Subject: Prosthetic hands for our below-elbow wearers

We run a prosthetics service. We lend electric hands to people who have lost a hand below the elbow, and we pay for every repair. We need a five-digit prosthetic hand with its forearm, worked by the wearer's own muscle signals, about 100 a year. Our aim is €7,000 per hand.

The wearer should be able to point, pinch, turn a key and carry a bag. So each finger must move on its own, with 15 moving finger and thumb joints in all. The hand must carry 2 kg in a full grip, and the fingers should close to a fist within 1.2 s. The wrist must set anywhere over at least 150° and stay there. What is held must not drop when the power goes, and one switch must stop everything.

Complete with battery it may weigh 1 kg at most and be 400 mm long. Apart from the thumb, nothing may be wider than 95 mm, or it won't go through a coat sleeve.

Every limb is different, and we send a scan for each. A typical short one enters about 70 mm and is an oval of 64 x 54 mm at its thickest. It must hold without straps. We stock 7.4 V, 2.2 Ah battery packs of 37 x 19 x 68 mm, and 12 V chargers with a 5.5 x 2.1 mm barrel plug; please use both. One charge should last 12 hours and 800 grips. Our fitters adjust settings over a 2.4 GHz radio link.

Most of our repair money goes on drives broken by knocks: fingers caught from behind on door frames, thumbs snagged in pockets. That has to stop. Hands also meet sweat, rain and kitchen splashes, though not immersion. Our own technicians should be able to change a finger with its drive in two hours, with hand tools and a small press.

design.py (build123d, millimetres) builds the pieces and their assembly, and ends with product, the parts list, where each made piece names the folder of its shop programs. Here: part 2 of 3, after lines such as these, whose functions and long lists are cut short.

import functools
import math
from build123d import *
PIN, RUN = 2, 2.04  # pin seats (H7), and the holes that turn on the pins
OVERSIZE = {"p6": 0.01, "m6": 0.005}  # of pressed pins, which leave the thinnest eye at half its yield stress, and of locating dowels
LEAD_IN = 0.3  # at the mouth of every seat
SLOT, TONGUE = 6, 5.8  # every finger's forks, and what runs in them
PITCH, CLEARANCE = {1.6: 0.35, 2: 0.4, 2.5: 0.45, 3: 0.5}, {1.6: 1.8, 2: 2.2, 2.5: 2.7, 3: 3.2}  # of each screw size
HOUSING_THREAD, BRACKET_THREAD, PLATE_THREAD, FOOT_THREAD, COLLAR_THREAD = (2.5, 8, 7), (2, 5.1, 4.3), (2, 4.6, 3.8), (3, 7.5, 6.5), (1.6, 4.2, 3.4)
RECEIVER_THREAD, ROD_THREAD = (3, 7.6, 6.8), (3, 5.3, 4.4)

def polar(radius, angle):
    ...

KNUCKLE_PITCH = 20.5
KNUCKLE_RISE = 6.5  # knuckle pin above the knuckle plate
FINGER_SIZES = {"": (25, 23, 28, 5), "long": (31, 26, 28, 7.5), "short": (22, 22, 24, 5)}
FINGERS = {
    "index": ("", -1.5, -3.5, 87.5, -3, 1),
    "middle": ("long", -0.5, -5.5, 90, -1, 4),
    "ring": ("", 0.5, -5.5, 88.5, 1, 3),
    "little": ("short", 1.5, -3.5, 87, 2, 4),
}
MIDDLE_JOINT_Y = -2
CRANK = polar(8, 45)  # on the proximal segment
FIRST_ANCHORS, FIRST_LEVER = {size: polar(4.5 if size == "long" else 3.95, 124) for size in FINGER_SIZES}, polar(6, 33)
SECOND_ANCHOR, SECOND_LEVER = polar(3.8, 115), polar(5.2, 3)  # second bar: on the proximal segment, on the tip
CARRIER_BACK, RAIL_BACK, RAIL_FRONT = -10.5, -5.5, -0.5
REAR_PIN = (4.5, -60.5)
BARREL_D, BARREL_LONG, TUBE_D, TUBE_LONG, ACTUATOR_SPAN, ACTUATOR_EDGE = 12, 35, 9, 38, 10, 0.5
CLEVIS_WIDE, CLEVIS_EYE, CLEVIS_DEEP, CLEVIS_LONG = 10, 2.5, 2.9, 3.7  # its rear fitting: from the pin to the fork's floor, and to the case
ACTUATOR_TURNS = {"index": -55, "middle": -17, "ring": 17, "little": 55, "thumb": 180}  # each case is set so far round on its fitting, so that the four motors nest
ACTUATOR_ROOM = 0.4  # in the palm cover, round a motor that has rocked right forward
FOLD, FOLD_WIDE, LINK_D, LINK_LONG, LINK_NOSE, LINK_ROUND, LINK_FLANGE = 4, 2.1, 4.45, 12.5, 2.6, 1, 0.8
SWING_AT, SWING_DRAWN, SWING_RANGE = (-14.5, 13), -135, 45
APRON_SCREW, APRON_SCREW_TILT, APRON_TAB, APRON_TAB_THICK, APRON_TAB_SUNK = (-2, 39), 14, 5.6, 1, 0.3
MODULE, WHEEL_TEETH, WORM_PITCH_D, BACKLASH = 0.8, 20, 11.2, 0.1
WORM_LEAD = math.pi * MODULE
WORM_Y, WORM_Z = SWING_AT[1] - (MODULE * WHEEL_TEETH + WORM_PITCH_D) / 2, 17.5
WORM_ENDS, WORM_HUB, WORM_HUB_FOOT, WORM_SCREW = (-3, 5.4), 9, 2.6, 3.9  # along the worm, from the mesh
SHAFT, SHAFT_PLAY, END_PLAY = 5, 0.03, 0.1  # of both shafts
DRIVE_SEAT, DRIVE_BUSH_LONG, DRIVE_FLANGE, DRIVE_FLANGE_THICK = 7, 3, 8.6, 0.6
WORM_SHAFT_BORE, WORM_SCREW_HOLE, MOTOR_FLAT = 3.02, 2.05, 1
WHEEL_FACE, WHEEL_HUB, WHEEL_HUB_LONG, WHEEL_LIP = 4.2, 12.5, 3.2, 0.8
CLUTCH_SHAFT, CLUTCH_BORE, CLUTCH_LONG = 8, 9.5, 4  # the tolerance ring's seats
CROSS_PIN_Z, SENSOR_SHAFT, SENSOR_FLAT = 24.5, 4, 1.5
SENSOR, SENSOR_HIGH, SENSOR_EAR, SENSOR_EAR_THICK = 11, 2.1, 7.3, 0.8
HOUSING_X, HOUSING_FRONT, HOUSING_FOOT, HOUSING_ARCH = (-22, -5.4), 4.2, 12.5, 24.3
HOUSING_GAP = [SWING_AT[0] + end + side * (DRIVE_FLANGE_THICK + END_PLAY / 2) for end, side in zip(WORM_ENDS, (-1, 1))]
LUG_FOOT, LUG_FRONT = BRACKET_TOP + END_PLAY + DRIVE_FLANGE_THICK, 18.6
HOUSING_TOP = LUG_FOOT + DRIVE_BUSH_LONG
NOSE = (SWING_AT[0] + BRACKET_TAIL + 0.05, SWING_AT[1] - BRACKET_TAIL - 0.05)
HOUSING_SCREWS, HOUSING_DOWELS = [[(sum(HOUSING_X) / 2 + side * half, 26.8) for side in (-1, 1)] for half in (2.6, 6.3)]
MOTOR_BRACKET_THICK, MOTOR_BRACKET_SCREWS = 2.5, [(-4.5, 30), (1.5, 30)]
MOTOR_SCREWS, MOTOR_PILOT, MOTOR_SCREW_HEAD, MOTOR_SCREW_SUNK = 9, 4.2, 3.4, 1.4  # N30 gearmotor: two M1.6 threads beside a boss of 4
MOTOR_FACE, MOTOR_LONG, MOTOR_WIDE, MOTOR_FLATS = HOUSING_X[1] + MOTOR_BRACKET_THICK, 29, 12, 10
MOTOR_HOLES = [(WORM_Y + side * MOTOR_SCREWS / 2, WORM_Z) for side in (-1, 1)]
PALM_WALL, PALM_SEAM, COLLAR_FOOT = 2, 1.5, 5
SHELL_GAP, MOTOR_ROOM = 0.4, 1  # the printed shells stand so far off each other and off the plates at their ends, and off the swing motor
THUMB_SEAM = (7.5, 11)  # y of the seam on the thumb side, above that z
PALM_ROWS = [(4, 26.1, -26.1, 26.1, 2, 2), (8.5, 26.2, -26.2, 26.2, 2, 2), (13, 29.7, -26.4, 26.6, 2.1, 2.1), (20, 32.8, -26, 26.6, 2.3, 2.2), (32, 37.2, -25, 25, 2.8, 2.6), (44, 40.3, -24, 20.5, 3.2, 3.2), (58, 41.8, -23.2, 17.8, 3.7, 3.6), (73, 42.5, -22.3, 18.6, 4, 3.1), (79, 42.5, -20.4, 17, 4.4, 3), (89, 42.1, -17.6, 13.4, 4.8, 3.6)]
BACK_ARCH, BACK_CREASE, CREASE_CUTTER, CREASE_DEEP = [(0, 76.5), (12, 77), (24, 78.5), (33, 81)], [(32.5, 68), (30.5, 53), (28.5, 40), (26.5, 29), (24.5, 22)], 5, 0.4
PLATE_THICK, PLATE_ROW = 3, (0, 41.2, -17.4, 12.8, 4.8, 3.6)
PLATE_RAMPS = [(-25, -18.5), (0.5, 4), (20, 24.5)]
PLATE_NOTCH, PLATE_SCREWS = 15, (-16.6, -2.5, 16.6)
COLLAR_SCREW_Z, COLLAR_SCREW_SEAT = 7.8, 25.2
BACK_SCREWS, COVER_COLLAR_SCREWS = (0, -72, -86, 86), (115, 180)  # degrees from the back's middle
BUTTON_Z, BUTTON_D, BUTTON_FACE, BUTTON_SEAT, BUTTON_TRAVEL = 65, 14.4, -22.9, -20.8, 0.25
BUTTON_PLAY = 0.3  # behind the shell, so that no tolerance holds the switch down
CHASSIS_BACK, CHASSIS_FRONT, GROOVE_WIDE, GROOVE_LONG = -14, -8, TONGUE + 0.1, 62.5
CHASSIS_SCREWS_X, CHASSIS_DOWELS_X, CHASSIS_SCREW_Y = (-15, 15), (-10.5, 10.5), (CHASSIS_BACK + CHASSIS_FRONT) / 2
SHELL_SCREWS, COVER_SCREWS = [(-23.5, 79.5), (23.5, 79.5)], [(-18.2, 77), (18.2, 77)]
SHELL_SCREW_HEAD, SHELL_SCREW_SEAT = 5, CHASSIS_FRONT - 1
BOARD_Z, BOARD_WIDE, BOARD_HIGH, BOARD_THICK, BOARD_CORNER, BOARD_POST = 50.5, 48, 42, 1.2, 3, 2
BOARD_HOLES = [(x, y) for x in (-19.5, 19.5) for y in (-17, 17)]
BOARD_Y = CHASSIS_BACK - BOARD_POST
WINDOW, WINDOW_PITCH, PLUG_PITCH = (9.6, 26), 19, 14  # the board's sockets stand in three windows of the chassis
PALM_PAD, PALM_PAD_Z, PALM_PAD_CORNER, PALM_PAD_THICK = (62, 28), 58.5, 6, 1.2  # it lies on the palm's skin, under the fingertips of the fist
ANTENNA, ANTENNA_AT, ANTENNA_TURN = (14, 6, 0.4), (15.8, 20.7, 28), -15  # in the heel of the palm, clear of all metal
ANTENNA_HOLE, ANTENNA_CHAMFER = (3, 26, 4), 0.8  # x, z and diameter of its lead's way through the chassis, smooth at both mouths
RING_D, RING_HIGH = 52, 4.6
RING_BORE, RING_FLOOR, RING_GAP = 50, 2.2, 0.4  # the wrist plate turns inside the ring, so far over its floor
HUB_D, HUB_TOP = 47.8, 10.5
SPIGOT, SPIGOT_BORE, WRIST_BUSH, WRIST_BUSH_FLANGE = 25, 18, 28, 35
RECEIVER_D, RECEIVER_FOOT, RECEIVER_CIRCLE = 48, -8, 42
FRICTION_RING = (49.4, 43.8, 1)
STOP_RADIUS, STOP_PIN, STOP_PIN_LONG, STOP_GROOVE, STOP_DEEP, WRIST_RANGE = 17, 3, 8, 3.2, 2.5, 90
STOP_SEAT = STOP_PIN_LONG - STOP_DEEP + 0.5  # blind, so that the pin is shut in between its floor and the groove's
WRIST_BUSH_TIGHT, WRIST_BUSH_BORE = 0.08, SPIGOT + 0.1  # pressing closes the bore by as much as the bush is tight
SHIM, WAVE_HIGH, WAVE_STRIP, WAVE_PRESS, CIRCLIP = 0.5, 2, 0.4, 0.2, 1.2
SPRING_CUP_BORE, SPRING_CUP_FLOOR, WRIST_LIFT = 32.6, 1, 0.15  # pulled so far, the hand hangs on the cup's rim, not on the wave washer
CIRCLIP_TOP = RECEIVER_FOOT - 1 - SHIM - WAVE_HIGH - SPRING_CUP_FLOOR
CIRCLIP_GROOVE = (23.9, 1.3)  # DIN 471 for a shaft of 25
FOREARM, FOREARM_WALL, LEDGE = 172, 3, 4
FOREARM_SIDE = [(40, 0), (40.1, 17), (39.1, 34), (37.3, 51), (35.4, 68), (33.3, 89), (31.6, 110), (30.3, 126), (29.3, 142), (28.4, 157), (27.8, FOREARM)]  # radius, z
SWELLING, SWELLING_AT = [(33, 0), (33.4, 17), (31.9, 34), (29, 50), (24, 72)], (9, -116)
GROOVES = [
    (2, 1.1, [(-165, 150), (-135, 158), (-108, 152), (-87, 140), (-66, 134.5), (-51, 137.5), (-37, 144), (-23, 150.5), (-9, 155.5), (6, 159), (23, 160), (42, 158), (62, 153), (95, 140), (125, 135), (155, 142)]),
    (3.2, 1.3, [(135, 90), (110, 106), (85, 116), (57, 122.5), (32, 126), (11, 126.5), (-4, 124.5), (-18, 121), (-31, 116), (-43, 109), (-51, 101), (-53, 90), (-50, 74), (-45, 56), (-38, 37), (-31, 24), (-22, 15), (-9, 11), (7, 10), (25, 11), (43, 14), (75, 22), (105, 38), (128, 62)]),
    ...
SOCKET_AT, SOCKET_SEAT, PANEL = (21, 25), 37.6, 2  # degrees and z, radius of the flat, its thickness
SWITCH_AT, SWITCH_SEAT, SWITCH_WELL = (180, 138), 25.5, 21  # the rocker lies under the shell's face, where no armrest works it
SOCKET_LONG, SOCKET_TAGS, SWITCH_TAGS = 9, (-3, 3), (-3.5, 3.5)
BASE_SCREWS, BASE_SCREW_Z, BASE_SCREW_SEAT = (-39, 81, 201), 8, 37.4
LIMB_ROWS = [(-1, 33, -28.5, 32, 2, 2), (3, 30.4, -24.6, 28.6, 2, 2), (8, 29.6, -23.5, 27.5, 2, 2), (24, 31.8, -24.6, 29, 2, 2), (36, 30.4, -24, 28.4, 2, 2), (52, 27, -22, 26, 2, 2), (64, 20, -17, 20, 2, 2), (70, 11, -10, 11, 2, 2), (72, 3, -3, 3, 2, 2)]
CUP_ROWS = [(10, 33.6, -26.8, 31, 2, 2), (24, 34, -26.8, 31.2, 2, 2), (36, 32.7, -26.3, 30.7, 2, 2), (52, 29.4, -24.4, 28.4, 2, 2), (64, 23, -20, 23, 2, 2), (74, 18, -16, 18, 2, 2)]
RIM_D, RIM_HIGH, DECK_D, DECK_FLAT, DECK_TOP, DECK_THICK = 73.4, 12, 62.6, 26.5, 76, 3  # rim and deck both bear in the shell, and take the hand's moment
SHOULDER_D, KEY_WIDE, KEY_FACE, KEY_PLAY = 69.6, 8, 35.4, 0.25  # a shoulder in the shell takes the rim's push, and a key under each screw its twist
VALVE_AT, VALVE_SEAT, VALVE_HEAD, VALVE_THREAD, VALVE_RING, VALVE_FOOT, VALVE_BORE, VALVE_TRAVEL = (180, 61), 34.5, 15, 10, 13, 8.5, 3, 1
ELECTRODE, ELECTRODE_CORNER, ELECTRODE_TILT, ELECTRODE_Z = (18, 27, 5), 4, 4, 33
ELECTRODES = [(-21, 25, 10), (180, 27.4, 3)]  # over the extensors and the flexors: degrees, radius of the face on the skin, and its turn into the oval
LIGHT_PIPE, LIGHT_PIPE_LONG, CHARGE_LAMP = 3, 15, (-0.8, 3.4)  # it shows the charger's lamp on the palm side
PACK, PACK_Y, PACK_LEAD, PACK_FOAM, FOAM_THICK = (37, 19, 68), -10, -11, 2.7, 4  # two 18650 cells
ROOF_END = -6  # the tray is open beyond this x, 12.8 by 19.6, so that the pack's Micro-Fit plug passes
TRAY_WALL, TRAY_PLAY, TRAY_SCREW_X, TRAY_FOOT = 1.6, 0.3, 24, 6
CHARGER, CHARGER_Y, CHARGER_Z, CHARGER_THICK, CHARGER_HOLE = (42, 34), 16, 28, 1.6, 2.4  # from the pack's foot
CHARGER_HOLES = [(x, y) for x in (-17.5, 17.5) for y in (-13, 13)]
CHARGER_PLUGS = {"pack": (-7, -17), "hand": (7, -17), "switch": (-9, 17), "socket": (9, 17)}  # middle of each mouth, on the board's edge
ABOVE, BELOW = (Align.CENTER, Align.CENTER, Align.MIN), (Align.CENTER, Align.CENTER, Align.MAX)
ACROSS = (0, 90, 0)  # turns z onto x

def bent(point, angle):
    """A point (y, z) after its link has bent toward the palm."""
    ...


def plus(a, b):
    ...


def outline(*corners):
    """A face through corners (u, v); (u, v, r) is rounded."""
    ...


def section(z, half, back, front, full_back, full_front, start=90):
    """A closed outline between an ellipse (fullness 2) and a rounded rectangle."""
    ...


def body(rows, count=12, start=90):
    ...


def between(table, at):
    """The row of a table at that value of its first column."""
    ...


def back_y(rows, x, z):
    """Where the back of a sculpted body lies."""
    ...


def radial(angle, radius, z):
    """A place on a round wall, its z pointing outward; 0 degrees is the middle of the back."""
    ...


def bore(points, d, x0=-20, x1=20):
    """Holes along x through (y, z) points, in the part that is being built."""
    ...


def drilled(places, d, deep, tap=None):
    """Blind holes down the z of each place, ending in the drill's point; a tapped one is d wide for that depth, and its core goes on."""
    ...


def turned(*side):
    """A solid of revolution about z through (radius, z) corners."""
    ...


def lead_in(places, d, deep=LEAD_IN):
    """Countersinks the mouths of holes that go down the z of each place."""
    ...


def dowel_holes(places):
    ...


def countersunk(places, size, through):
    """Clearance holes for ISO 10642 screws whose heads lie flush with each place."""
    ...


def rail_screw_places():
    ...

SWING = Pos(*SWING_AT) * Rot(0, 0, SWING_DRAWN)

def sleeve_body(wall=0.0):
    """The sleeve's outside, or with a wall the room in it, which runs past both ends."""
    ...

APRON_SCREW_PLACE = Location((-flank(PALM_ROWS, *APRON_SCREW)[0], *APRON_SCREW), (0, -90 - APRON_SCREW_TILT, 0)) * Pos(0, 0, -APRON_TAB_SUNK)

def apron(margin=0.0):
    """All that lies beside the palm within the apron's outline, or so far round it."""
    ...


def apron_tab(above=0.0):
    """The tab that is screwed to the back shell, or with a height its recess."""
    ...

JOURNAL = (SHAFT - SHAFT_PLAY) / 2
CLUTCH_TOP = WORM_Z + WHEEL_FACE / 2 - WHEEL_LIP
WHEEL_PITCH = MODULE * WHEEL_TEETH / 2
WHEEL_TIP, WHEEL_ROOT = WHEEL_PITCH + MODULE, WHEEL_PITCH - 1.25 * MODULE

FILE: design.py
def wheel_flank(z, side):
    """(radius, degrees from the gap's middle) along the flank that the worm's thread rolls out at that height, from root to tip."""
    def thread(deep):
        reach = WORM_PITCH_D / 2 + deep
        return side * (WORM_LEAD / 2 - worm_gap(math.hypot(reach, z)) + BACKLASH / 2) + MODULE / 2 * math.atan2(z, reach)

    points = []
    for deep in (share * MODULE for share in (0.85, 0.4, 0, -0.4, -0.8, -1.1)):
        aside = deep * 0.002 / (thread(deep - 0.001) - thread(deep + 0.001))  # here the flank's normal passes the pitch point
        points.append((math.hypot(WHEEL_PITCH - deep, aside), math.degrees(math.atan2(aside, WHEEL_PITCH - deep) + (thread(deep) - aside) / WHEEL_PITCH)))
    return points


def wheel_gap(z):
    left, right = [[(*polar(r, angle), z) for r, angle in [(WHEEL_ROOT, flank_[0][1]), *flank_]] for flank_ in (wheel_flank(z, -1), wheel_flank(z, 1))]
    lines = [Edge.make_line(*ends) for ends in (left[:2], (left[-1], right[-1]), right[:2], (right[0], left[0]))]
    return Wire([lines[0], Edge.make_spline(left[1:]), lines[1], Edge.make_spline(right[1:]), *lines[2:]])


def make_worm_wheel():
    """Its flanks are throated, so that they meet the worm along a line: 400 MPa on a single tooth at the rated torque, and 640 where the clutch slips."""
    gap = Solid.make_loft([wheel_gap(k * (WHEEL_FACE / 4 + 0.05)) for k in range(-2, 3)])
    with BuildPart() as wheel:
        Cylinder(WHEEL_TIP, WHEEL_FACE)
        with PolarLocations(0, WHEEL_TEETH, 180 / WHEEL_TEETH):
            add(gap, mode=Mode.SUBTRACT)
        with Locations((0, 0, -WHEEL_FACE / 2)):
            Cylinder(WHEEL_HUB / 2, WHEEL_HUB_LONG, align=BELOW)
        Cylinder(SHAFT / 2, 30, mode=Mode.SUBTRACT)
        with Locations((0, 0, CLUTCH_TOP - WORM_Z)):
            Cylinder(CLUTCH_BORE / 2, 10, align=BELOW, mode=Mode.SUBTRACT)
        lead_in([Pos(0, 0, -WHEEL_FACE / 2 - WHEEL_HUB_LONG) * Rot(180, 0, 0)], CLUTCH_BORE)
    return wheel.part


WORM_TIP, WORM_ROOT = WORM_PITCH_D / 2 + MODULE, WORM_PITCH_D / 2 - 1.25 * MODULE
WORM_SIDE = [(SHAFT / 2, WORM_ENDS[0] + LEAD_IN), (SHAFT / 2 + LEAD_IN, WORM_ENDS[0]), (WORM_TIP - 0.6, WORM_ENDS[0]), (WORM_TIP, WORM_ENDS[0] + 0.6), (WORM_TIP, WORM_HUB_FOOT - 0.6), (WORM_TIP - 0.6, WORM_HUB_FOOT),
             (WORM_HUB / 2, WORM_HUB_FOOT), (WORM_HUB / 2, WORM_ENDS[1]), (SHAFT / 2, WORM_ENDS[1])]
WORM_SHAFT_ENDS = (HOUSING_X[0] - SWING_AT[0], HOUSING_X[1] - SWING_AT[0] - 0.2)
WORM_SHAFT_SIDE = [(WORM_SHAFT_BORE / 2, WORM_SHAFT_ENDS[0]), (JOURNAL, WORM_SHAFT_ENDS[0]), (JOURNAL, WORM_SHAFT_ENDS[1] - LEAD_IN), (JOURNAL - LEAD_IN, WORM_SHAFT_ENDS[1]),
                   (WORM_SHAFT_BORE / 2 + LEAD_IN, WORM_SHAFT_ENDS[1]), (WORM_SHAFT_BORE / 2, WORM_SHAFT_ENDS[1] - LEAD_IN)]


def worm_screw_place(radius):
    """The worm's set screw passes through the hollow shaft onto the motor's flat."""
    return Location((0, radius, WORM_SCREW), (-90, 0, 0))


def worm_gap(radius):
    """Half the width of the worm's groove at that radius."""
    return WORM_LEAD / 4 + (radius - WORM_PITCH_D / 2) * math.tan(math.radians(20))


@functools.cache
def make_worm():
    out = WORM_TIP + 0.1
    gap = Plane.XZ * outline((WORM_ROOT, -worm_gap(WORM_ROOT)), (out, -worm_gap(out)), (out, worm_gap(out)), (WORM_ROOT, worm_gap(WORM_ROOT)))
    turn = Solid.sweep(gap, Wire([Edge.make_helix(WORM_LEAD, WORM_LEAD, WORM_PITCH_D / 2)]), is_frenet=True)
    with BuildPart() as worm:
        add(turned(*WORM_SIDE))
        for k in range(-2, 2):
            add(Pos(0, 0, k * WORM_LEAD) * Rot(0, 0, 90) * turn, mode=Mode.SUBTRACT)
        with Locations(worm_screw_place(0)):
            Cylinder(1, WORM_HUB, align=ABOVE, mode=Mode.SUBTRACT)
    return worm.part


def make_worm_shaft():
    with BuildPart() as shaft:
        add(turned(*WORM_SHAFT_SIDE))
        with Locations(worm_screw_place(0)):
            Cylinder(WORM_SCREW_HOLE / 2, SHAFT, align=ABOVE, mode=Mode.SUBTRACT)
    return shaft.part


SENSOR_SCREW_PLACE = Pos(SWING_AT[0] + SENSOR_EAR, SWING_AT[1], HOUSING_TOP)


def bracket_screw_places(x):
    return [Location((x, *p), ACROSS) for p in MOTOR_BRACKET_SCREWS]


def make_worm_housing():
    """One piece holds both of the worm's bushes, the swing shaft's upper bush, the potentiometer and the swing's stops."""
    left, right = HOUSING_X
    with BuildPart() as housing:
        with BuildSketch(Plane.XY.offset(HOUSING_FOOT)):  # the legs
            for x0, x1 in ((left, HOUSING_GAP[0]), (HOUSING_GAP[1], right)):
                add(outline((x0, CHASSIS_FRONT), (x1, CHASSIS_FRONT), (x1, HOUSING_FRONT), (x0, HOUSING_FRONT)))
        extrude(amount=HOUSING_ARCH - HOUSING_FOOT)
        with BuildSketch(Plane.XY.offset(HOUSING_ARCH)):  # the body, with the nose
            add(outline((left, CHASSIS_FRONT), (right, CHASSIS_FRONT), (right, NOSE[1]), NOSE, (NOSE[0], HOUSING_FRONT, 2.25), (left, HOUSING_FRONT)))
        extrude(amount=LUG_FOOT - HOUSING_ARCH)
        with BuildSketch(Plane.XY.offset(LUG_FOOT)):
            add(outline((left, CHASSIS_FRONT), (right, CHASSIS_FRONT), (right, LUG_FRONT, 3), (left, LUG_FRONT, 6)))
        extrude(amount=HOUSING_TOP - LUG_FOOT)
        bore([(WORM_Y, WORM_Z)], DRIVE_SEAT, left, right)
        drilled([Pos(*SWING_AT, HOUSING_TOP)], DRIVE_SEAT, DRIVE_BUSH_LONG + 0.1)
        lead_in([Pos(*SWING_AT, LUG_FOOT) * Rot(180, 0, 0)], DRIVE_SEAT)
        drilled([SENSOR_SCREW_PLACE], 1.6, DRIVE_BUSH_LONG + 0.1)
        drilled(from_back(HOUSING_SCREWS, CHASSIS_FRONT), *HOUSING_THREAD)
        dowel_holes(from_back(HOUSING_DOWELS, CHASSIS_FRONT))
        drilled(bracket_screw_places(right), *BRACKET_THREAD)
    return housing.part


def make_motor_bracket():
    """The motor's shaft centres it in the worm's shaft before it is screwed to the housing."""
    x, back = HOUSING_X[1], CHASSIS_FRONT + 0.2
    with BuildPart() as bracket:
        with BuildSketch(Plane.YZ.offset(x)):
            add(outline((back, HOUSING_FOOT, 2), (2 * WORM_Y - back, HOUSING_FOOT, 2), (2 * WORM_Y - back, WORM_Z + 5, 4), (HOUSING_FRONT, HOUSING_TOP, 2), (back, HOUSING_TOP, 2)))
        extrude(amount=MOTOR_BRACKET_THICK)
        bore([(WORM_Y, WORM_Z)], MOTOR_PILOT)
        bore(MOTOR_HOLES, CLEARANCE[1.6])
        bore(MOTOR_HOLES, MOTOR_SCREW_HEAD, x, x + MOTOR_SCREW_SUNK)
        bore(MOTOR_BRACKET_SCREWS, CLEARANCE[2])
    return bracket.part


# ================================================================ palm
def knuckle(finger):
    _, across, y, plate, fan, _ = FINGERS[finger]
    return Pos(across * KNUCKLE_PITCH, y, plate + KNUCKLE_RISE) * Rot(0, fan, 0)


def plate_line(drop=0.0, reach=50):
    """The knuckle plate's stepped top as (x, z) corners, or a line that far under it."""
    xs = [-reach, *[x for ramp in PLATE_RAMPS for x in ramp], reach]
    return list(zip(xs, [row[3] - drop for row in FINGERS.values() for _ in range(2)]))


def plate_screw_places(drop=0.0):
    return [Pos(x, CHASSIS_SCREW_Y, between(plate_line(drop), x)[1]) for x in PLATE_SCREWS]


def make_knuckle_plate():
    with BuildPart() as plate:
        with BuildSketch(Plane.XZ):
            add(outline(*plate_line(PLATE_THICK), *plate_line()[::-1]))
        extrude(amount=25, both=True)
        with BuildSketch():
            add(Face(section(*PLATE_ROW)))
            for finger in FINGERS:
                x, y, _ = (knuckle(finger) * Pos(0, 0, -KNUCKLE_RISE - PLATE_THICK / 2)).position
                with Locations((x, y + RAIL_BACK - 1.8)):
                    RectangleRounded(SLOT + 0.4, 12, 1.6, align=(Align.CENTER, Align.MIN), mode=Mode.SUBTRACT)
                with Locations((x, y - 0.8)):
                    RectangleRounded(PLATE_NOTCH, 30, 1.6, align=(Align.CENTER, Align.MIN), mode=Mode.SUBTRACT)  # the bent finger sinks in here
        extrude(amount=100, mode=Mode.INTERSECT)
        countersunk(plate_screw_places(), 2, PLATE_THICK)
    return plate.part


def from_back(points, y):
    return [Pos(x, y, z) * Rot(90, 0, 0) for x, z in points]


def from_front(points, y):
    return [Pos(x, y, z) * Rot(-90, 0, 0) for x, z in points]


def rail_screws():
    """x and z of the screws that hold the carriers."""
    return [(p.X, p.Z) for finger in FINGERS for p in ((knuckle(finger) * place).position for place in rail_screw_places())]


BOARD_SCREWS = [(x, BOARD_Z + y) for x, y in BOARD_HOLES]


def foot_screw_places(z, across=CHASSIS_SCREWS_X):
    return [Pos(x, CHASSIS_SCREW_Y, z) * Rot(180, 0, 0) for x in across]


FOOT_DOWEL_PLACES = [Pos(x, CHASSIS_SCREW_Y, HUB_TOP) for x in CHASSIS_DOWELS_X]


def groove_foot(finger):
    """The lower end of the groove that lines up a finger's carrier."""
    return knuckle(finger) * Pos(0, RAIL_BACK, REAR_PIN[1] - 5)


@functools.cache
def make_chassis():
    side = [(18.6, HUB_TOP), (18.6, 15, 4), (25.5, 23, 6), (32, 35, 6), (34, 65)]
    arch = [(-3, HUB_TOP), (-3, 20, 3), (8, 20, 3), (8, HUB_TOP)]  # the supply lead passes under it
    with BuildPart() as chassis:
        with BuildSketch(Plane.XZ.offset(-CHASSIS_FRONT)):
            add(outline(*side, *plate_line(PLATE_THICK, 34.8)[::-1], *[(-c[0], *c[1:]) for c in side[::-1]], *arch))
            with Locations(*[(column * WINDOW_PITCH, BOARD_Z) for column in (-1, 0, 1)]):
                RectangleRounded(*WINDOW, 2.5, mode=Mode.SUBTRACT)
        extrude(amount=CHASSIS_FRONT - CHASSIS_BACK)
        with Locations(*from_back(BOARD_SCREWS, CHASSIS_BACK)):
            Cylinder(2.5, BOARD_POST, align=ABOVE)
        for finger in FINGERS:
            with Locations(groove_foot(finger)):
                Box(GROOVE_WIDE, 10, GROOVE_LONG, align=(Align.CENTER, Align.MIN, Align.MIN), mode=Mode.SUBTRACT)
        countersunk(from_back(rail_screws(), CHASSIS_BACK), 2.5, 7)
        drilled(from_back(BOARD_SCREWS, BOARD_Y) + from_back(COVER_SCREWS, CHASSIS_BACK), 2, 9)
        for points, d in ((SHELL_SCREWS, CLEARANCE[2]), (HOUSING_SCREWS, CLEARANCE[2.5]), ([ANTENNA_HOLE[:2]], ANTENNA_HOLE[2])):
            drilled(from_back(points, CHASSIS_BACK), d, 7)
        lead_in(from_back([ANTENNA_HOLE[:2]], CHASSIS_BACK) + from_front([ANTENNA_HOLE[:2]], CHASSIS_FRONT), ANTENNA_HOLE[2], ANTENNA_CHAMFER)
        with Locations(*from_front(SHELL_SCREWS, CHASSIS_FRONT)):
            Cylinder(SHELL_SCREW_HEAD / 2, CHASSIS_FRONT - SHELL_SCREW_SEAT, align=BELOW, mode=Mode.SUBTRACT)
        drilled(plate_screw_places(PLATE_THICK), *PLATE_THREAD)
        drilled(foot_screw_places(HUB_TOP), *FOOT_THREAD)
        dowel_holes(foot_screw_places(HUB_TOP, CHASSIS_DOWELS_X) + from_front(HOUSING_DOWELS, CHASSIS_FRONT))
    return chassis.part


@functools.cache
def palm_skin(start=90):
    return body(PALM_ROWS, 24, start)


@functools.cache
def palm_room(start=0, wall=PALM_WALL):
    rows = [(z + (k == len(PALM_ROWS) - 1) - (k == 0), half - wall, back + wall, front - wall, *full) for k, (z, half, back, front, *full) in enumerate(PALM_ROWS)]
    return body(rows, 24, start)


def shell_half(side):
    """The palm's wall on the back (-1) or the palm side (1) of the seam, between the wrist ring and the knuckle plate."""
    aside, under_plate = side * SHELL_GAP / 2, plate_line(PLATE_THICK + SHELL_GAP)
    zone = Solid.extrude(Plane.XZ.offset(-PALM_SEAM - aside) * outline((-50, COLLAR_FOOT), (50, COLLAR_FOOT), *under_plate[::-1]), (0, 40 * side, 0))
    foot, top = THUMB_SEAM[1] - aside, under_plate[0][1]
    wrap = Solid.extrude(Plane.XZ.offset(-THUMB_SEAM[0] - aside) * outline((-50, foot), (-20, foot), (-30, top), (-50, top)), (0, -10, 0))
    zone = zone - wrap if side > 0 else zone + wrap
    end, low = MOTOR_FACE + MOTOR_LONG + MOTOR_ROOM, WORM_Z - MOTOR_FLATS / 2 - MOTOR_ROOM
    relief = Solid.extrude(Plane.XZ.offset(MOTOR_WIDE / 2 - WORM_Y) * outline((MOTOR_FACE, low), (end, low, MOTOR_ROOM), (end, WORM_Z), (MOTOR_FACE, WORM_Z)), (0, MOTOR_WIDE, 0))
    return palm_skin(-90 * side).intersect(zone).solids()[0] - palm_room(-90 * side) - relief

def collar_screws(angles):
    """Each screw clamps a pad of the collar on the wrist plate; between the pads the collar stands free."""
    with Locations(*[radial(angle, COLLAR_SCREW_SEAT, COLLAR_SCREW_Z) for angle in angles]):
        Cylinder(2.2, COLLAR_SCREW_SEAT - HUB_D / 2 + 0.3, align=BELOW)
        Cylinder(1.9, 3, align=ABOVE, mode=Mode.SUBTRACT)
        Cylinder(1, 6, mode=Mode.SUBTRACT)
    Cylinder(HUB_D / 2, HUB_TOP, align=ABOVE, mode=Mode.SUBTRACT)


def crease(path):
    """A shallow flute along (x, z) points of the back shell; it runs out at both ends."""
    centres = []
    for k, (x, z) in enumerate(path):
        here, aside, above = [Vector(u, back_y(PALM_ROWS, u, v), v) for u, v in ((x, z), (x + 0.1, z), (x, z + 0.1))]
        sunk = CREASE_DEEP if 0 < k < len(path) - 1 else -0.2
        centres.append(here + (CREASE_CUTTER - sunk) * (aside - here).cross(above - here).normalized())
    way = Edge.make_spline(centres)
    return Solid.sweep(Face(Wire.make_circle(CREASE_CUTTER, Plane(way @ 0, x_dir=(way % 0).cross(Vector(0, -1, 0)).cross(way % 0), z_dir=way % 0))), Wire([way]))


@functools.cache
def make_back_shell():
    with BuildPart() as shell:
        add(shell_half(-1))
        for path in ([(-x, z) for x, z in BACK_ARCH[:0:-1]] + BACK_ARCH, BACK_CREASE, [(-x, z) for x, z in BACK_CREASE]):
            add(crease(path), mode=Mode.SUBTRACT)
        with Locations(*from_back(SHELL_SCREWS, CHASSIS_BACK)):
            Cylinder(3, 4.9, align=ABOVE)
        insert_holes(from_front(SHELL_SCREWS, CHASSIS_BACK))
        with Locations(*from_back([(0, BUTTON_Z)], BUTTON_SEAT - BUTTON_PLAY)):
            Cylinder(BUTTON_D / 2 + 0.3, 10, mode=Mode.SUBTRACT)
            Cylinder(BUTTON_D / 2 + 1.6, 3, align=BELOW, mode=Mode.SUBTRACT)
        with Locations(APRON_SCREW_PLACE * Pos(0, 0, -APRON_TAB_THICK)):
            Cylinder(2.5, 3, align=BELOW)
            Cylinder(1.3, 4, align=BELOW, mode=Mode.SUBTRACT)  # for a heat-set insert M1.6
        for room in (SWING * sleeve_body(), apron(), apron_tab(2)):
            add(room, mode=Mode.SUBTRACT)
        collar_screws(BACK_SCREWS)
    return shell.part


COVER_SCREW_SEAT, DRIVER_HOLE = CHASSIS_FRONT + 2, 4.6
ANTENNA_PLACE = Pos(*ANTENNA_AT) * Rot(0, 0, ANTENNA_TURN) * Rot(90, 0, 0)


def palm_patch():
    """What lies on the palm side within the outline of the palm's pad."""
    with BuildSketch(Plane.XZ) as patch:
        with Locations((0, PALM_PAD_Z)):
            RectangleRounded(*PALM_PAD, PALM_PAD_CORNER)
    return extrude(patch.sketch, amount=-40, mode=Mode.PRIVATE)


@functools.cache
def make_palm_pad():
    with BuildPart() as pad:
        add(palm_patch())
        add(palm_room(-90, -PALM_PAD_THICK), mode=Mode.INTERSECT)
        add(palm_skin(-90), mode=Mode.SUBTRACT)
    return pad.part


@functools.cache
def make_palm_cover():
    with BuildPart() as cover:
        add(shell_half(1))
        for finger in ("middle", "ring"):
            rocked = aimed(at(knuckle(finger), REAR_PIN), at(knuckle(finger), (math.hypot(*CRANK), 0)))
            with Locations(rocked * Rot(0, 0, ACTUATOR_TURNS[finger]) * Pos(0, ACTUATOR_SPAN, CLEVIS_LONG)):
                Cylinder(BARREL_D / 2 + ACTUATOR_ROOM, BARREL_LONG + 1, align=ABOVE, mode=Mode.SUBTRACT)
        with Locations(ANTENNA_PLACE):
            Box(ANTENNA[0] + 1, ANTENNA[1] + 1, 1.8, align=BELOW)  # a flat for the antenna
        for place in from_front(COVER_SCREWS, CHASSIS_FRONT):
            add((place * Solid.make_cylinder(DRIVER_HOLE / 2 + 1, 30)) & palm_room(-90, PALM_WALL / 2))
            with Locations(place):
                Cylinder(1.25, 30, align=ABOVE, mode=Mode.SUBTRACT)
        with Locations(*from_front(COVER_SCREWS, COVER_SCREW_SEAT), *from_front(SHELL_SCREWS, CHASSIS_FRONT)):  # a driver reaches its screws, and the back shell's, from the palm
            Cylinder(DRIVER_HOLE / 2, 40, align=ABOVE, mode=Mode.SUBTRACT)
        for room in (SWING * sleeve_body(), apron()):
            add(room, mode=Mode.SUBTRACT)
        collar_screws(COVER_COLLAR_SCREWS)
    return cover.part


TACT_HIGH = 2.5


def make_button():
    """z = 0 is the flange's outer face."""
    r, high, foot = BUTTON_D / 2, BUTTON_SEAT - BUTTON_FACE, BUTTON_SEAT - BOARD_Y + BOARD_THICK + TACT_HIGH
    with BuildPart() as button:
        add(turned((0, foot), (2, foot), (2, -0.8), (r + 1.3, -0.8), (r + 1.3, 0), (r, 0), (r, high, 0.4), (0, high)))
        with Locations((0, 0, high - 0.8 + 26)):
            Sphere(26, rotation=(90, 0, 0), mode=Mode.SUBTRACT)
    return button.part


def make_board(wide, high, thick, holes, hole, pegs=()):
    with BuildPart() as board:
        with BuildSketch():
            RectangleRounded(wide, high, BOARD_CORNER)
            with Locations(*holes):
                Circle(hole / 2, mode=Mode.SUBTRACT)
            for peg in pegs:
                with Locations(peg):
                    Circle(1.5, mode=Mode.SUBTRACT)
        extrude(amount=thick)
    return board.part


def make_control_board():
    return make_board(BOARD_WIDE, BOARD_HIGH, BOARD_THICK, BOARD_HOLES, CLEARANCE[2])


def make_charging_board():
    return make_board(*CHARGER, CHARGER_THICK, CHARGER_HOLES, CHARGER_HOLE, [plus(CHARGER_PLUGS[name], (0, 4.58)) for name in ("pack", "hand")])  # pegs of the Micro-Fit 3.0 headers


# ================================================================ wrist
FLANGE_FOOT, FLANGE_D = RING_FLOOR + RING_GAP, RING_BORE - RING_GAP
SPIGOT_END = CIRCLIP_TOP - CIRCLIP_GROOVE[1] - 1.9
FOOT_SCREW_HEAD, FOOT_SCREW_SEAT, DRIVE_SEAT_DEEP = 6, FLANGE_FOOT + 3.4, DRIVE_BUSH_LONG + 0.3
WRIST_PLATE_SIDE = [(SPIGOT_BORE / 2, SPIGOT_END), (SPIGOT / 2 - 0.6, SPIGOT_END), (SPIGOT / 2 - 0.03, SPIGOT_END + 0.6), (SPIGOT / 2 - 0.03, CIRCLIP_TOP - CIRCLIP), (CIRCLIP_GROOVE[0] / 2, CIRCLIP_TOP - CIRCLIP),
                    (CIRCLIP_GROOVE[0] / 2, CIRCLIP_TOP - CIRCLIP + CIRCLIP_GROOVE[1]), (SPIGOT / 2 - 0.03, CIRCLIP_TOP - CIRCLIP + CIRCLIP_GROOVE[1]), (SPIGOT / 2 - 0.03, FLANGE_FOOT), (FLANGE_D / 2 - 0.3, FLANGE_FOOT), (FLANGE_D / 2, FLANGE_FOOT + 0.3),
                    (FLANGE_D / 2, RING_HIGH), (HUB_D / 2, RING_HIGH), (HUB_D / 2, HUB_TOP - 0.3), (HUB_D / 2 - 0.3, HUB_TOP), (SPIGOT_BORE / 2 + 0.5, HUB_TOP), (SPIGOT_BORE / 2, HUB_TOP - 0.5)]
STOP_PIN_PLACE = Pos(0, STOP_RADIUS, FLANGE_FOOT) * Rot(180, 0, 0)


def collar_thread_places():
    return [radial(angle, HUB_D / 2, COLLAR_SCREW_Z) for angle in BACK_SCREWS + COVER_COLLAR_SCREWS]


def make_wrist_plate():
    with BuildPart() as plate:
        add(turned(*WRIST_PLATE_SIDE))
        with Locations((*SWING_AT, HUB_TOP)):
            Cylinder(DRIVE_SEAT / 2, DRIVE_SEAT_DEEP, align=BELOW, mode=Mode.SUBTRACT)
        lead_in([Pos(*SWING_AT, HUB_TOP)], DRIVE_SEAT)
        dowel_holes(FOOT_DOWEL_PLACES)
        with Locations(*foot_screw_places(FOOT_SCREW_SEAT)):
            Cylinder(FOOT_SCREW_HEAD / 2, FOOT_SCREW_SEAT - FLANGE_FOOT, align=ABOVE, mode=Mode.SUBTRACT)
            Cylinder(CLEARANCE[3] / 2, 10, align=BELOW, mode=Mode.SUBTRACT)
        drilled([STOP_PIN_PLACE], STOP_PIN, STOP_SEAT)
        lead_in([STOP_PIN_PLACE], STOP_PIN)
        drilled(collar_thread_places(), *COLLAR_THREAD)
    return plate.part


FRICTION_SEAT, FRICTION_GROOVE = FLANGE_FOOT - FRICTION_RING[2], (FRICTION_RING[0] + 0.2, FRICTION_RING[1] - 0.2)
RECEIVER_SIDE = [(WRIST_BUSH / 2, RECEIVER_FOOT + 0.4), (WRIST_BUSH / 2 + 0.4, RECEIVER_FOOT), (RECEIVER_D / 2 - 0.5, RECEIVER_FOOT), (RECEIVER_D / 2, RECEIVER_FOOT + 0.5), (RECEIVER_D / 2, 0), (RING_D / 2, 0),
                 (RING_D / 2, RING_HIGH), (RING_BORE / 2 + LEAD_IN, RING_HIGH), (RING_BORE / 2, RING_HIGH - LEAD_IN), (RING_BORE / 2, RING_FLOOR), (WRIST_BUSH / 2, RING_FLOOR)]
STOP_SWEEP = WRIST_RANGE - math.degrees((STOP_GROOVE - STOP_PIN) / 2 / STOP_RADIUS)


def receiver_screw_places(z):
    return [Pos(*polar(RECEIVER_CIRCLE / 2, 45 + 90 * k), z) * Rot(180, 0, 0) for k in range(4)]


def make_wrist_receiver():
    with BuildPart() as receiver:
        add(turned(*RECEIVER_SIDE))
        with BuildSketch(Plane.XY.offset(RING_FLOOR)):
            Circle(FRICTION_GROOVE[0] / 2)
            Circle(FRICTION_GROOVE[1] / 2, mode=Mode.SUBTRACT)
        extrude(amount=FRICTION_SEAT - RING_FLOOR, mode=Mode.SUBTRACT)
        with BuildSketch(Plane.XY.offset(RING_FLOOR)):
            SlotArc(Edge.make_three_point_arc(*[polar(STOP_RADIUS, 90 + k * STOP_SWEEP) for k in (-1, 0, 1)]), STOP_GROOVE)
        extrude(amount=-STOP_DEEP, mode=Mode.SUBTRACT)
        drilled(receiver_screw_places(RECEIVER_FOOT), *RECEIVER_THREAD)
    return receiver.part


WRIST_BUSH_SIDE = [(WRIST_BUSH_BORE / 2, RECEIVER_FOOT - 1), (WRIST_BUSH_FLANGE / 2, RECEIVER_FOOT - 1), (WRIST_BUSH_FLANGE / 2, RECEIVER_FOOT), ((WRIST_BUSH + WRIST_BUSH_TIGHT) / 2, RECEIVER_FOOT),
                   ((WRIST_BUSH + WRIST_BUSH_TIGHT) / 2, 1.1), (WRIST_BUSH / 2 - 0.3, 1.7), (WRIST_BUSH_BORE / 2 + 0.3, 1.7), (WRIST_BUSH_BORE / 2, 1.4)]


def make_wrist_bush():
    with BuildPart() as bush:
        add(turned(*WRIST_BUSH_SIDE))
    return bush.part


SPRING_CUP_RIM = SPRING_CUP_FLOOR + WAVE_HIGH - WRIST_LIFT
SPRING_CUP_SIDE = [(WRIST_BUSH_FLANGE / 2, 0), (WRIST_BUSH_FLANGE / 2, SPRING_CUP_RIM), (SPRING_CUP_BORE / 2, SPRING_CUP_RIM), (SPRING_CUP_BORE / 2, SPRING_CUP_FLOOR), (SPIGOT / 2, SPRING_CUP_FLOOR), (SPIGOT / 2, 0)]


def make_spring_cup():
    with BuildPart() as cup:
        add(turned(*SPRING_CUP_SIDE))
    return cup.part


def make_ring(outside, inside, thick):
    with BuildPart() as ring:
        Cylinder(outside / 2, thick, align=ABOVE)
        Cylinder(inside / 2, thick, align=ABOVE, mode=Mode.SUBTRACT)
    return ring.part


def make_friction_ring():
    return make_ring(*FRICTION_RING)


# ================================================================ forearm
def flared(side, wall=0.0):
    """A solid of revolution whose side is a smooth curve through (radius, z) points."""
    points = [(r - wall, 0, z) for r, z in side]
    feet = [points[-1], (0, 0, side[-1][1]), (0, 0, side[0][1]), points[0]]
    face = Face(Wire([Edge.make_spline(points), *[Edge.make_line(a, b) for a, b in zip(feet, feet[1:])]]))
    return Rot(0, 0, 90) * Solid.revolve(face, 360, Axis.Z)


def groove(cutter, deep, path):
    radii, points = [(z, r) for r, z in FOREARM_SIDE], []
    for k, (angle, z) in enumerate(path):
        sunk = deep if 0 < k < len(path) - 1 else -0.4
        points.append(radial(angle, between(radii, z)[1] + cutter - sunk, z).position)
    way = Edge.make_spline(points)
    start = Plane(way @ 0, x_dir=(way % 0).cross(radial(path[0][0], 1, 0).position).cross(way % 0), z_dir=way % 0)
    stretches = len(path) // 4
    return Solid.sweep(Face(Wire.make_circle(cutter, start)), Wire([way.trim(k / stretches, (k + 1) / stretches) for k in range(stretches)]))


LEDGE_FOOT = FOREARM + RECEIVER_FOOT - LEDGE
SOCKET_PLACE, SWITCH_PLACE = radial(SOCKET_AT[0], SOCKET_SEAT, SOCKET_AT[1]), radial(SWITCH_AT[0], SWITCH_SEAT, SWITCH_AT[1])
VALVE_PLACE = radial(VALVE_AT[0], VALVE_SEAT, VALVE_AT[1])
ELECTRODE_PLACES = [radial(angle, radius, ELECTRODE_Z) * Rot(-ELECTRODE_TILT, turn, 0) for angle, radius, turn in ELECTRODES]
LAMP_Z = DECK_TOP + CHARGER_Z - CHARGE_LAMP[1]
LIGHT_PIPE_PLACE = Pos(CHARGE_LAMP[0], 0) * radial(180, between([(z, r) for r, z in FOREARM_SIDE], LAMP_Z)[1], LAMP_Z)


def base_screw_places(radius):
    return [radial(angle, radius, BASE_SCREW_Z) for angle in BASE_SCREWS]


@functools.cache
def make_forearm_shell():
    with BuildPart() as shell:
        add(flared(FOREARM_SIDE))
        fillet(shell.edges().filter_by(GeomType.CIRCLE).sort_by(Axis.Z)[-1], 1.5)
        add(radial(SWELLING_AT[1], SWELLING_AT[0], 0) * Rot(-90, 0, 0) * flared(SWELLING))
        for cutter, deep, path in GROOVES:
            add(groove(cutter, deep, path), mode=Mode.SUBTRACT)
        add(flared([(r, z) for r, z in FOREARM_SIDE[:-1]] + [(FOREARM_SIDE[-2][0] - 0.1, LEDGE_FOOT)], FOREARM_WALL), mode=Mode.SUBTRACT)
        with Locations((0, 0, FOREARM)):
            Cylinder(RECEIVER_D / 2 + 0.15, -RECEIVER_FOOT, align=BELOW, mode=Mode.SUBTRACT)
            Cylinder(18, 20, align=BELOW, mode=Mode.SUBTRACT)
        drilled(receiver_screw_places(LEDGE_FOOT), 3.4, LEDGE + 1)
        wall, r = FOREARM_SIDE[0][0] - FOREARM_WALL / 2, SHOULDER_D / 2
        add(turned((wall, RIM_HIGH), (r, RIM_HIGH), (r, RIM_HIGH + 2), (wall, RIM_HIGH + 5)))
        for place in base_screw_places(KEY_FACE):
            with Locations(place * Pos(0, RIM_HIGH - BASE_SCREW_Z)):
                Box(KEY_WIDE, RIM_HIGH - 3, wall - KEY_FACE - 0.3, align=(Align.CENTER, Align.MAX, Align.MIN))
        for place, seat, hole in ((SOCKET_PLACE, 15.4, 12.2), (SWITCH_PLACE, SWITCH_WELL, 15), (VALVE_PLACE, VALVE_HEAD + 1.4, VALVE_THREAD + 0.8)):  # flat panels, each in a boss that meets the wall all round
            add((place * Pos(0, 0, -PANEL) * Solid.make_cylinder(seat / 2 + 2.5, PANEL + 5)) & flared(FOREARM_SIDE, FOREARM_WALL / 2))
            with Locations(place):
                Cylinder(seat / 2, 6, align=ABOVE, mode=Mode.SUBTRACT)
                Cylinder(hole / 2, 12, mode=Mode.SUBTRACT)
            with Locations(place * Pos(0, 0, -PANEL)):
                Cylinder(seat / 2 + 1, 4, align=BELOW, mode=Mode.SUBTRACT)
        with Locations(*base_screw_places(BASE_SCREW_SEAT)):
            Cylinder(2.45, 5, align=ABOVE, mode=Mode.SUBTRACT)
            Cylinder(1.45, 6, mode=Mode.SUBTRACT)
        with Locations(LIGHT_PIPE_PLACE):
            Cylinder(LIGHT_PIPE / 2 + 0.1, 10, mode=Mode.SUBTRACT)
    return shell.part


PACK_PLACE = Pos(0, PACK_Y, DECK_TOP)
CHARGER_ON_TRAY = Pos(0, CHARGER_Y, CHARGER_Z) * Rot(-90, 0, 0)
CHARGER_PLACE = PACK_PLACE * CHARGER_ON_TRAY
RIM_FLAT = KEY_FACE - 0.05


def insert_holes(places, d=2, long=3):
    """For heat-set inserts."""
    with Locations(*places):
        Cylinder((d + 1) / 2, long + 0.8, align=BELOW, mode=Mode.SUBTRACT)


def electrode_block(margin, start, end):
    corners = [(u * (ELECTRODE[0] / 2 + margin), v * (ELECTRODE[1] / 2 + margin), ELECTRODE_CORNER + margin) for u, v in ((1, 1), (-1, 1), (-1, -1), (1, -1))]
    return Solid.extrude(Pos(0, 0, start) * outline(*corners), (0, 0, end - start))


@functools.cache
def make_limb_socket():
    """It holds on to the residual limb, and shuts it off from the pack, which stands on its deck. A skin-safe paint makes it airtight."""
    r, turn = RIM_D / 2, Rot(0, 0, SOCKET_AT[0])
    with BuildPart() as cup:
        add(turned((0, 0), (r, 0), (r, RIM_HIGH - 0.5), (r - 0.5, RIM_HIGH), (0, RIM_HIGH)))
        add(turn * body(CUP_ROWS))
        add([place * electrode_block(1.6, -5, ELECTRODE[2] - 0.6) for place in ELECTRODE_PLACES])
        with Locations(VALVE_PLACE * Pos(0, 0, -PANEL - 2.5)):
            Cylinder(VALVE_RING / 2 + 2, 14, align=BELOW)
        with BuildSketch(Plane.XY.offset(DECK_TOP)):
            Circle(DECK_D / 2)
            with Locations(turn * Pos(0, -DECK_FLAT)):
                Rectangle(DECK_D, 10, align=(Align.CENTER, Align.MAX), mode=Mode.SUBTRACT)  # it passes the charging socket, and lets its leads by
        extrude(amount=-DECK_THICK)
        add(turn * body(LIMB_ROWS, 20), mode=Mode.SUBTRACT)
        add([place * electrode_block(0.1, -5, ELECTRODE[2]) for place in ELECTRODE_PLACES], mode=Mode.SUBTRACT)
        with Locations(VALVE_PLACE * Pos(0, 0, -VALVE_FOOT)):
            Cylinder(VALVE_RING / 2 + 0.1, VALVE_FOOT, align=ABOVE, mode=Mode.SUBTRACT)
            Cylinder(VALVE_BORE / 2, 10, align=BELOW, mode=Mode.SUBTRACT)
        with Locations(*base_screw_places(RIM_FLAT)):
            Box(KEY_WIDE + 2 * KEY_PLAY, 11, 3, align=ABOVE, mode=Mode.SUBTRACT)
        insert_holes(base_screw_places(RIM_FLAT), 2.5, 4)
        with Locations(*[PACK_PLACE * Pos(side * TRAY_SCREW_X, 0) for side in (-1, 1)]):
            Cylinder(3, TRAY_FOOT, align=ABOVE)
            Cylinder(0.875, TRAY_FOOT, align=ABOVE, mode=Mode.SUBTRACT)
    return cup.part


def make_battery_tray():
    """A hood that holds the pack down on the limb socket's deck, and carries the charging board; z = 0 is the deck."""
    wide, deep, roof = PACK[0] + 2 * TRAY_PLAY, PACK[1] + 2 * TRAY_PLAY, PACK[2] + PACK_FOAM
    with BuildPart() as tray:
        with BuildSketch(Plane.XY.offset(TRAY_FOOT)):
            SlotOverall(wide + 2 * TRAY_WALL, deep + 2 * TRAY_WALL)
        extrude(amount=roof + TRAY_WALL - TRAY_FOOT)
        with BuildSketch(Plane.XY.offset(TRAY_FOOT)):
            SlotCenterToCenter(2 * TRAY_SCREW_X, 7)
            with Locations((-TRAY_SCREW_X, 0), (TRAY_SCREW_X, 0)):
                Circle(1.25, mode=Mode.SUBTRACT)
        extrude(amount=2)
        with Locations(*[CHARGER_ON_TRAY * Pos(x, y) for x, y in CHARGER_HOLES]):
            Cylinder(2.7, CHARGER_Y - 6, align=BELOW)
            Cylinder(0.875, 5.6, align=BELOW, mode=Mode.SUBTRACT)
        with BuildSketch():
            SlotOverall(wide, deep)
        extrude(amount=roof, mode=Mode.SUBTRACT)
        with BuildSketch(Plane.XZ):
            with Locations((0, 35)):
                RectangleRounded(14, 42, 4)
        extrude(amount=20, both=True, mode=Mode.SUBTRACT)
        with BuildSketch(Plane.XY.offset(roof)):
            SlotOverall(wide, deep)
            split(bisect_by=Plane.YZ.offset(ROOF_END), keep=Keep.BOTTOM)
        extrude(amount=TRAY_WALL, mode=Mode.SUBTRACT)
    return tray.part


def make_pack_foam():
    with BuildPart() as foam:
        with BuildSketch():
            RectangleRounded(18, 14, 2)
        extrude(amount=FOAM_THICK)
    return foam.part


# ================================================================ bought parts, to their catalogue sizes
def make_pack():
    with BuildPart() as pack:
        with BuildSketch():
            SlotOverall(*PACK[:2])
        extrude(amount=PACK[2])
        fillet(pack.edges().filter_by(Plane.XY), 1)
    return pack.part


def make_pin(long, d=PIN, fit="p6"):
    with BuildPart() as pin:
        Cylinder((d + OVERSIZE[fit]) / 2, long, align=ABOVE)
        chamfer(pin.edges().filter_by(GeomType.CIRCLE), d / 8)
    return pin.part


def make_screw(kind, d, long):
    """Origin on the face that bears on the work; a countersunk or set screw's on its top."""
    r, tip = d / 2, 0.6 * PITCH.get(d, 0.4)
    head = {2.5: (2.25, 2.5), 3: (2.75, 3)}.get(d) if kind == "cap" else {1.6: (1.6, 1.3), 2: (2, 1.6), 2.2: (2.1, 1.8)}.get(d)
    shank = [(0, -long), (0.2, -long), (r, 1.8 - long)] if kind == "tapping" else [(0, -long), (r - tip, -long), (r, tip - long)]
    if kind == "countersunk":
        top, crown = 0, [(r, -0.62 * d), (1.12 * d, 0)]
    elif kind == "set":
        top, crown = 0, [(r, 0)]
    else:
        top, crown = head[1], [(r, 0), (head[0], 0), (*head, 0.2 if kind == "cap" else 0.55 * head[1])]
    with BuildPart() as screw:
        add(turned(*shank, *crown, (0, top)))
        with BuildSketch(Plane.XY.offset(top)):
            if kind in ("pan", "tapping"):
                Rectangle(d, 0.25 * d)
                Rectangle(0.25 * d, d)
            else:
                RegularPolygon({"cap": 0.39, "countersunk": 0.31, "set": 0.24}[kind] * d, 6, major_radius=False)
        extrude(amount=-0.42 * d, mode=Mode.SUBTRACT)
    return screw.part


def make_insert(d, long):
    with BuildPart() as insert:
        Cylinder((d + 1) / 2, long, align=BELOW)
        Cylinder(d / 2, long, align=BELOW, mode=Mode.SUBTRACT)
    return insert.part


def make_wave_washer():
    wave = (WAVE_HIGH - WAVE_STRIP) / 2 + WAVE_PRESS
    rim = lambda r: Edge.make_spline([(*polar(r, a), wave + polar(wave, 3 * a)[0]) for a in range(0, 360, 10)], periodic=True)
    with BuildPart() as washer:
        extrude(Face.make_surface_from_curves(rim(12.6), rim(16)), amount=WAVE_STRIP, dir=(0, 0, 1))
    return washer.part


def make_circlip():
    inner = CIRCLIP_GROOVE[0] / 2
    with BuildPart() as ring:
        with BuildSketch():
            with Locations((0, 0.6)):
                Circle(inner + 2.4)
            with Locations((0, -0.6 * inner)):
                Rectangle(12.2, inner, align=(Align.CENTER, Align.MAX))
            Circle(inner + 4.4, mode=Mode.INTERSECT)
            Circle(inner, mode=Mode.SUBTRACT)
            Rectangle(4.2, 2 * inner, align=(Align.CENTER, Align.MAX), mode=Mode.SUBTRACT)
            with Locations((-4.1, -13.7), (4.1, -13.7)):
                Circle(1, mode=Mode.SUBTRACT)
        extrude(amount=CIRCLIP)
    return ring.part


def make_tolerance_ring(shaft, seat, long, waves):
    """A split band of spring strip that lies on the shaft."""
    band, wave = shaft / 2, (seat - shaft) / 2
    with BuildPart() as ring:
        with BuildSketch():
            Circle(band + 0.2)
            Circle(band - 0.2, mode=Mode.SUBTRACT)
            with PolarLocations(band, waves, 180 / waves):
                Circle(wave + 0.01)
            Circle(band - 0.01, mode=Mode.SUBTRACT)
            Rectangle(seat, 0.3, align=(Align.MIN, Align.CENTER), mode=Mode.SUBTRACT)
        extrude(amount=long)
    return ring.part


def make_swing_sensor():
    with BuildPart() as case:
        with BuildSketch():
            RectangleRounded(SENSOR, SENSOR, 1.5)
        extrude(amount=SENSOR_HIGH)
        with BuildSketch():
            SlotCenterPoint((SENSOR_EAR - 1, 0), (SENSOR_EAR, 0), 3.6)
            with Locations((SENSOR_EAR, 0)):
                Circle(CLEARANCE[1.6] / 2, mode=Mode.SUBTRACT)
        extrude(amount=SENSOR_EAR_THICK)
        Cylinder(3.05, 10, mode=Mode.SUBTRACT)
    return case.part


def make_swing_sensor_rotor():
    with BuildPart() as rotor:
        with BuildSketch(Plane.XY.offset(0.1)):
            Circle(3)
            Circle(SENSOR_SHAFT / 2, mode=Mode.SUBTRACT)
            with Locations((0, SENSOR_FLAT + 0.01)):
                Rectangle(3, 0.6, align=(Align.CENTER, Align.MIN))
        extrude(amount=SENSOR_HIGH - 0.1)
    return rotor.part


def make_antenna():
    with BuildPart() as antenna:
        Box(*ANTENNA, align=ABOVE)
    return antenna.part


def make_gearmotor():
    with BuildPart() as motor:
        Box(MOTOR_WIDE, MOTOR_FLATS, 1.5, align=BELOW)
        with Locations((0, 0, -8)):
            Box(MOTOR_WIDE, MOTOR_FLATS, 1, align=BELOW)
        with Locations((4.9, -3.9, -0.5), (-4.9, 3.9, -0.5)):
            Cylinder(1, 8, align=BELOW)
        with Locations((-1.8, -1.8, -8.2)):
            Cylinder(2.9, 3.2, align=ABOVE)
        Cylinder(2, 0.8, align=ABOVE)
        Cylinder(1.53, 4, mode=Mode.SUBTRACT)
        with Locations((-MOTOR_SCREWS / 2, 0, 0), (MOTOR_SCREWS / 2, 0, 0)):
            Cylinder(0.8, 4, mode=Mode.SUBTRACT)
        with BuildSketch(Plane.XY.offset(-9)):
            Circle(MOTOR_WIDE / 2)
            Rectangle(MOTOR_WIDE + 1, MOTOR_FLATS, mode=Mode.INTERSECT)
        extrude(amount=9 - MOTOR_LONG)
        with Locations((0, 0, -MOTOR_LONG)):
            Cylinder(2.4, 1.2, align=BELOW)
    return motor.part


def make_gearmotor_shaft():
    with BuildPart() as shaft:
        with Locations((0, 0, -4.5)):
            Cylinder(1.5, 14.5, align=ABOVE)
            Cylinder(3.5, 2.8, align=ABOVE)
        with Locations((0, MOTOR_FLAT, 1)):
            Box(3, 3, 10, align=(Align.CENTER, Align.MIN, Align.MIN), mode=Mode.SUBTRACT)
    return shaft.part


def make_electrode():
    """z = 0 lies on the skin: two sensing contacts with the reference between them."""
    with BuildPart() as electrode:
        add(electrode_block(0, 0, ELECTRODE[2]))
        with BuildSketch():
            with GridLocations(0, 8.5, 1, 3):
                SlotOverall(12, 4)
        extrude(amount=-0.6)
    return electrode.part


def make_valve_seat():
    return make_ring(VALVE_RING, VALVE_THREAD, VALVE_FOOT - PANEL - 0.3)


def make_suction_valve():
    r, head, foot = VALVE_THREAD / 2, VALVE_HEAD / 2, 0.6 - VALVE_FOOT
    with BuildPart() as valve:
        add(turned((VALVE_BORE / 2, foot), (r - 0.6, foot), (r, foot + 0.6), (r, 0), (head, 0), (head, 1.8, 0.8), (3.55, 1.8), (3.55, -VALVE_TRAVEL), (VALVE_BORE / 2, -VALVE_TRAVEL)))
        with Locations((-5.3, 0, 1.8), (5.3, 0, 1.8)):
            Cylinder(0.8, 1.2, align=BELOW, mode=Mode.SUBTRACT)  # for its pin key
    return valve.part


def make_valve_button():
    with BuildPart() as button:
        Cylinder(3.5, 2, align=ABOVE)
        fillet(button.edges().group_by(Axis.Z)[-1], 0.5)
    return button.part


def make_light_pipe():
    with BuildPart() as pipe:
        Cylinder(LIGHT_PIPE / 2, LIGHT_PIPE_LONG, align=BELOW)
    return pipe.part


def make_tact_switch():
    with BuildPart() as switch:
        Box(6, 6, 1.9, align=ABOVE)
        with Locations((0, 0, 1.2 - BUTTON_TRAVEL)):
            Cylinder(1.55, 2, align=ABOVE, mode=Mode.SUBTRACT)
    return switch.part


def make_tact_plunger():
    with BuildPart() as plunger:
        with Locations((0, 0, 1.2)):
            Cylinder(1.5, TACT_HIGH - 1.2, align=ABOVE)
    return plunger.part


def make_socket():
    with BuildPart() as socket:
        Cylinder(6, SOCKET_LONG, align=BELOW)
        Box(12, 11, 30, mode=Mode.INTERSECT)
        Cylinder(6.9, 2, align=ABOVE)
        chamfer(socket.edges().group_by(Axis.Z)[-1], 0.5)
        with Locations((0, 0, 2)):
            Cylinder(3.15, 10, align=BELOW, mode=Mode.SUBTRACT)
    return socket.part


def make_socket_pin():
    with BuildPart() as metal:
        with Locations((0, 0, -8)):
            Cylinder(1, 9, align=ABOVE)
        fillet(metal.edges().group_by(Axis.Z)[-1], 0.6)
        with Locations(*[(x, -1, -SOCKET_LONG) for x in SOCKET_TAGS]):
            Box(2.2, 5, 0.4, align=(Align.CENTER, Align.MIN, Align.MAX))  # solder tags, lying along the back
    return metal.part


def make_socket_nut():
    with BuildPart() as nut:
        with BuildSketch(Plane.XY.offset(-PANEL)):
            RegularPolygon(7, 6, major_radius=False, rotation=30)
            Circle(6.02, mode=Mode.SUBTRACT)
        extrude(amount=-4.3)
    return nut.part

def make_switch():
    with BuildPart() as switch:
        Cylinder(9, 1.8, align=ABOVE)
        fillet(switch.edges().group_by(Axis.Z)[-1], 0.9)
        Cylinder(7.35, 12, align=BELOW)
        with BuildSketch(Plane.XZ):
            for side in (-1, 1):
                add(outline(*[(side * x, z) for x, z in ((6.35, -PANEL), (8.1, -PANEL), (7.15, -11), (6.35, -11))]))  # sprung wings
        extrude(amount=2.5, both=True)
        Sphere(6.3, mode=Mode.SUBTRACT)
        with Locations(*[(0, y, -11.5) for y in SWITCH_TAGS]):
            Box(4.8, 0.8, 7.5, align=BELOW)
    return switch.part


def make_switch_rocker():
    with BuildPart() as rocker:
        Sphere(6.1)
        with BuildSketch(Plane.YZ):
            add(outline((-8, -4), (8, -2), (8, 4.5), (0, 1.6), (-8, 1.6)))
        extrude(amount=8, both=True, mode=Mode.INTERSECT)
    return rocker.part


# ================================================================ poses
HAND = Pos(0, 0, FOREARM)


def follower(anchor, joint, lever, angle):
    """How far a crossed bar bends the next link when its own link has bent by angle."""
    start, bar = bent(anchor, -angle), math.dist(anchor, plus(joint, lever))
    reach, arm = math.dist(start, joint), math.hypot(*lever)
    inside = math.acos((reach**2 + arm**2 - bar**2) / (2 * reach * arm))
    return math.degrees(math.atan2(lever[1], lever[0]) - math.atan2(start[1] - joint[1], start[0] - joint[0]) - inside)


def at(frame, point):
    return frame * Pos(0, *point)


def aimed(start, end):
    """The place start, turned about its x until its z points at end."""
    way = (start.inverse() * end).position
    return start * Rot(-math.degrees(math.atan2(way.Y, way.Z)), 0, 0)


def pinned(frame, long, x=0.0):
    """The place of a pin that lies along a frame's x, its middle at x."""
    return frame * Location((x - long / 2, 0, 0), ACROSS)


def bushed(frame, wide=TONGUE):
    """The places of two bushes, flush with the sides of a tongue."""
    return [frame * Location((side * wide / 2, 0, 0), (0, -90 * side, 0)) for side in (-1, 1)]


def digit(name, base, first, tip, rear, crank, rod_end, **more):
    """The frames of a finger or the thumb, with those of its actuator."""
    eye, rear = aimed(crank, rear) * Rot(180, 0, 0), aimed(rear, crank)
    return dict(base=base, first=first, tip=tip, rear=rear, case=rear * Pos(0, 0, CLEVIS_LONG) * Rot(0, 0, ACTUATOR_TURNS[name]), eye=eye, rod=eye * Pos(0, 0, -rod_end), **more)


def finger_frames(finger):
    size, bend = FINGERS[finger][0], FINGERS[finger][5]
    middle_joint, end_joint = (MIDDLE_JOINT_Y, FINGER_SIZES[size][0]), (0, FINGER_SIZES[size][1])
    second = follower(FIRST_ANCHORS[size], middle_joint, FIRST_LEVER, bend)
    base = HAND * knuckle(finger)
    first = base * Rot(-bend, 0, 0)
    middle = at(first, middle_joint) * Rot(-second, 0, 0)
    tip = at(middle, end_joint) * Rot(-follower(SECOND_ANCHOR, end_joint, SECOND_LEVER, second), 0, 0)
    levers = at(middle, FIRST_LEVER), at(tip, SECOND_LEVER)
    bars = aimed(at(base, FIRST_ANCHORS[size]), levers[0]), aimed(at(first, plus(middle_joint, SECOND_ANCHOR)), levers[1])
    return digit(finger, base, first, tip, at(base, REAR_PIN), at(first, CRANK), LINK_LONG, middle=middle, levers=levers, bars=bars)
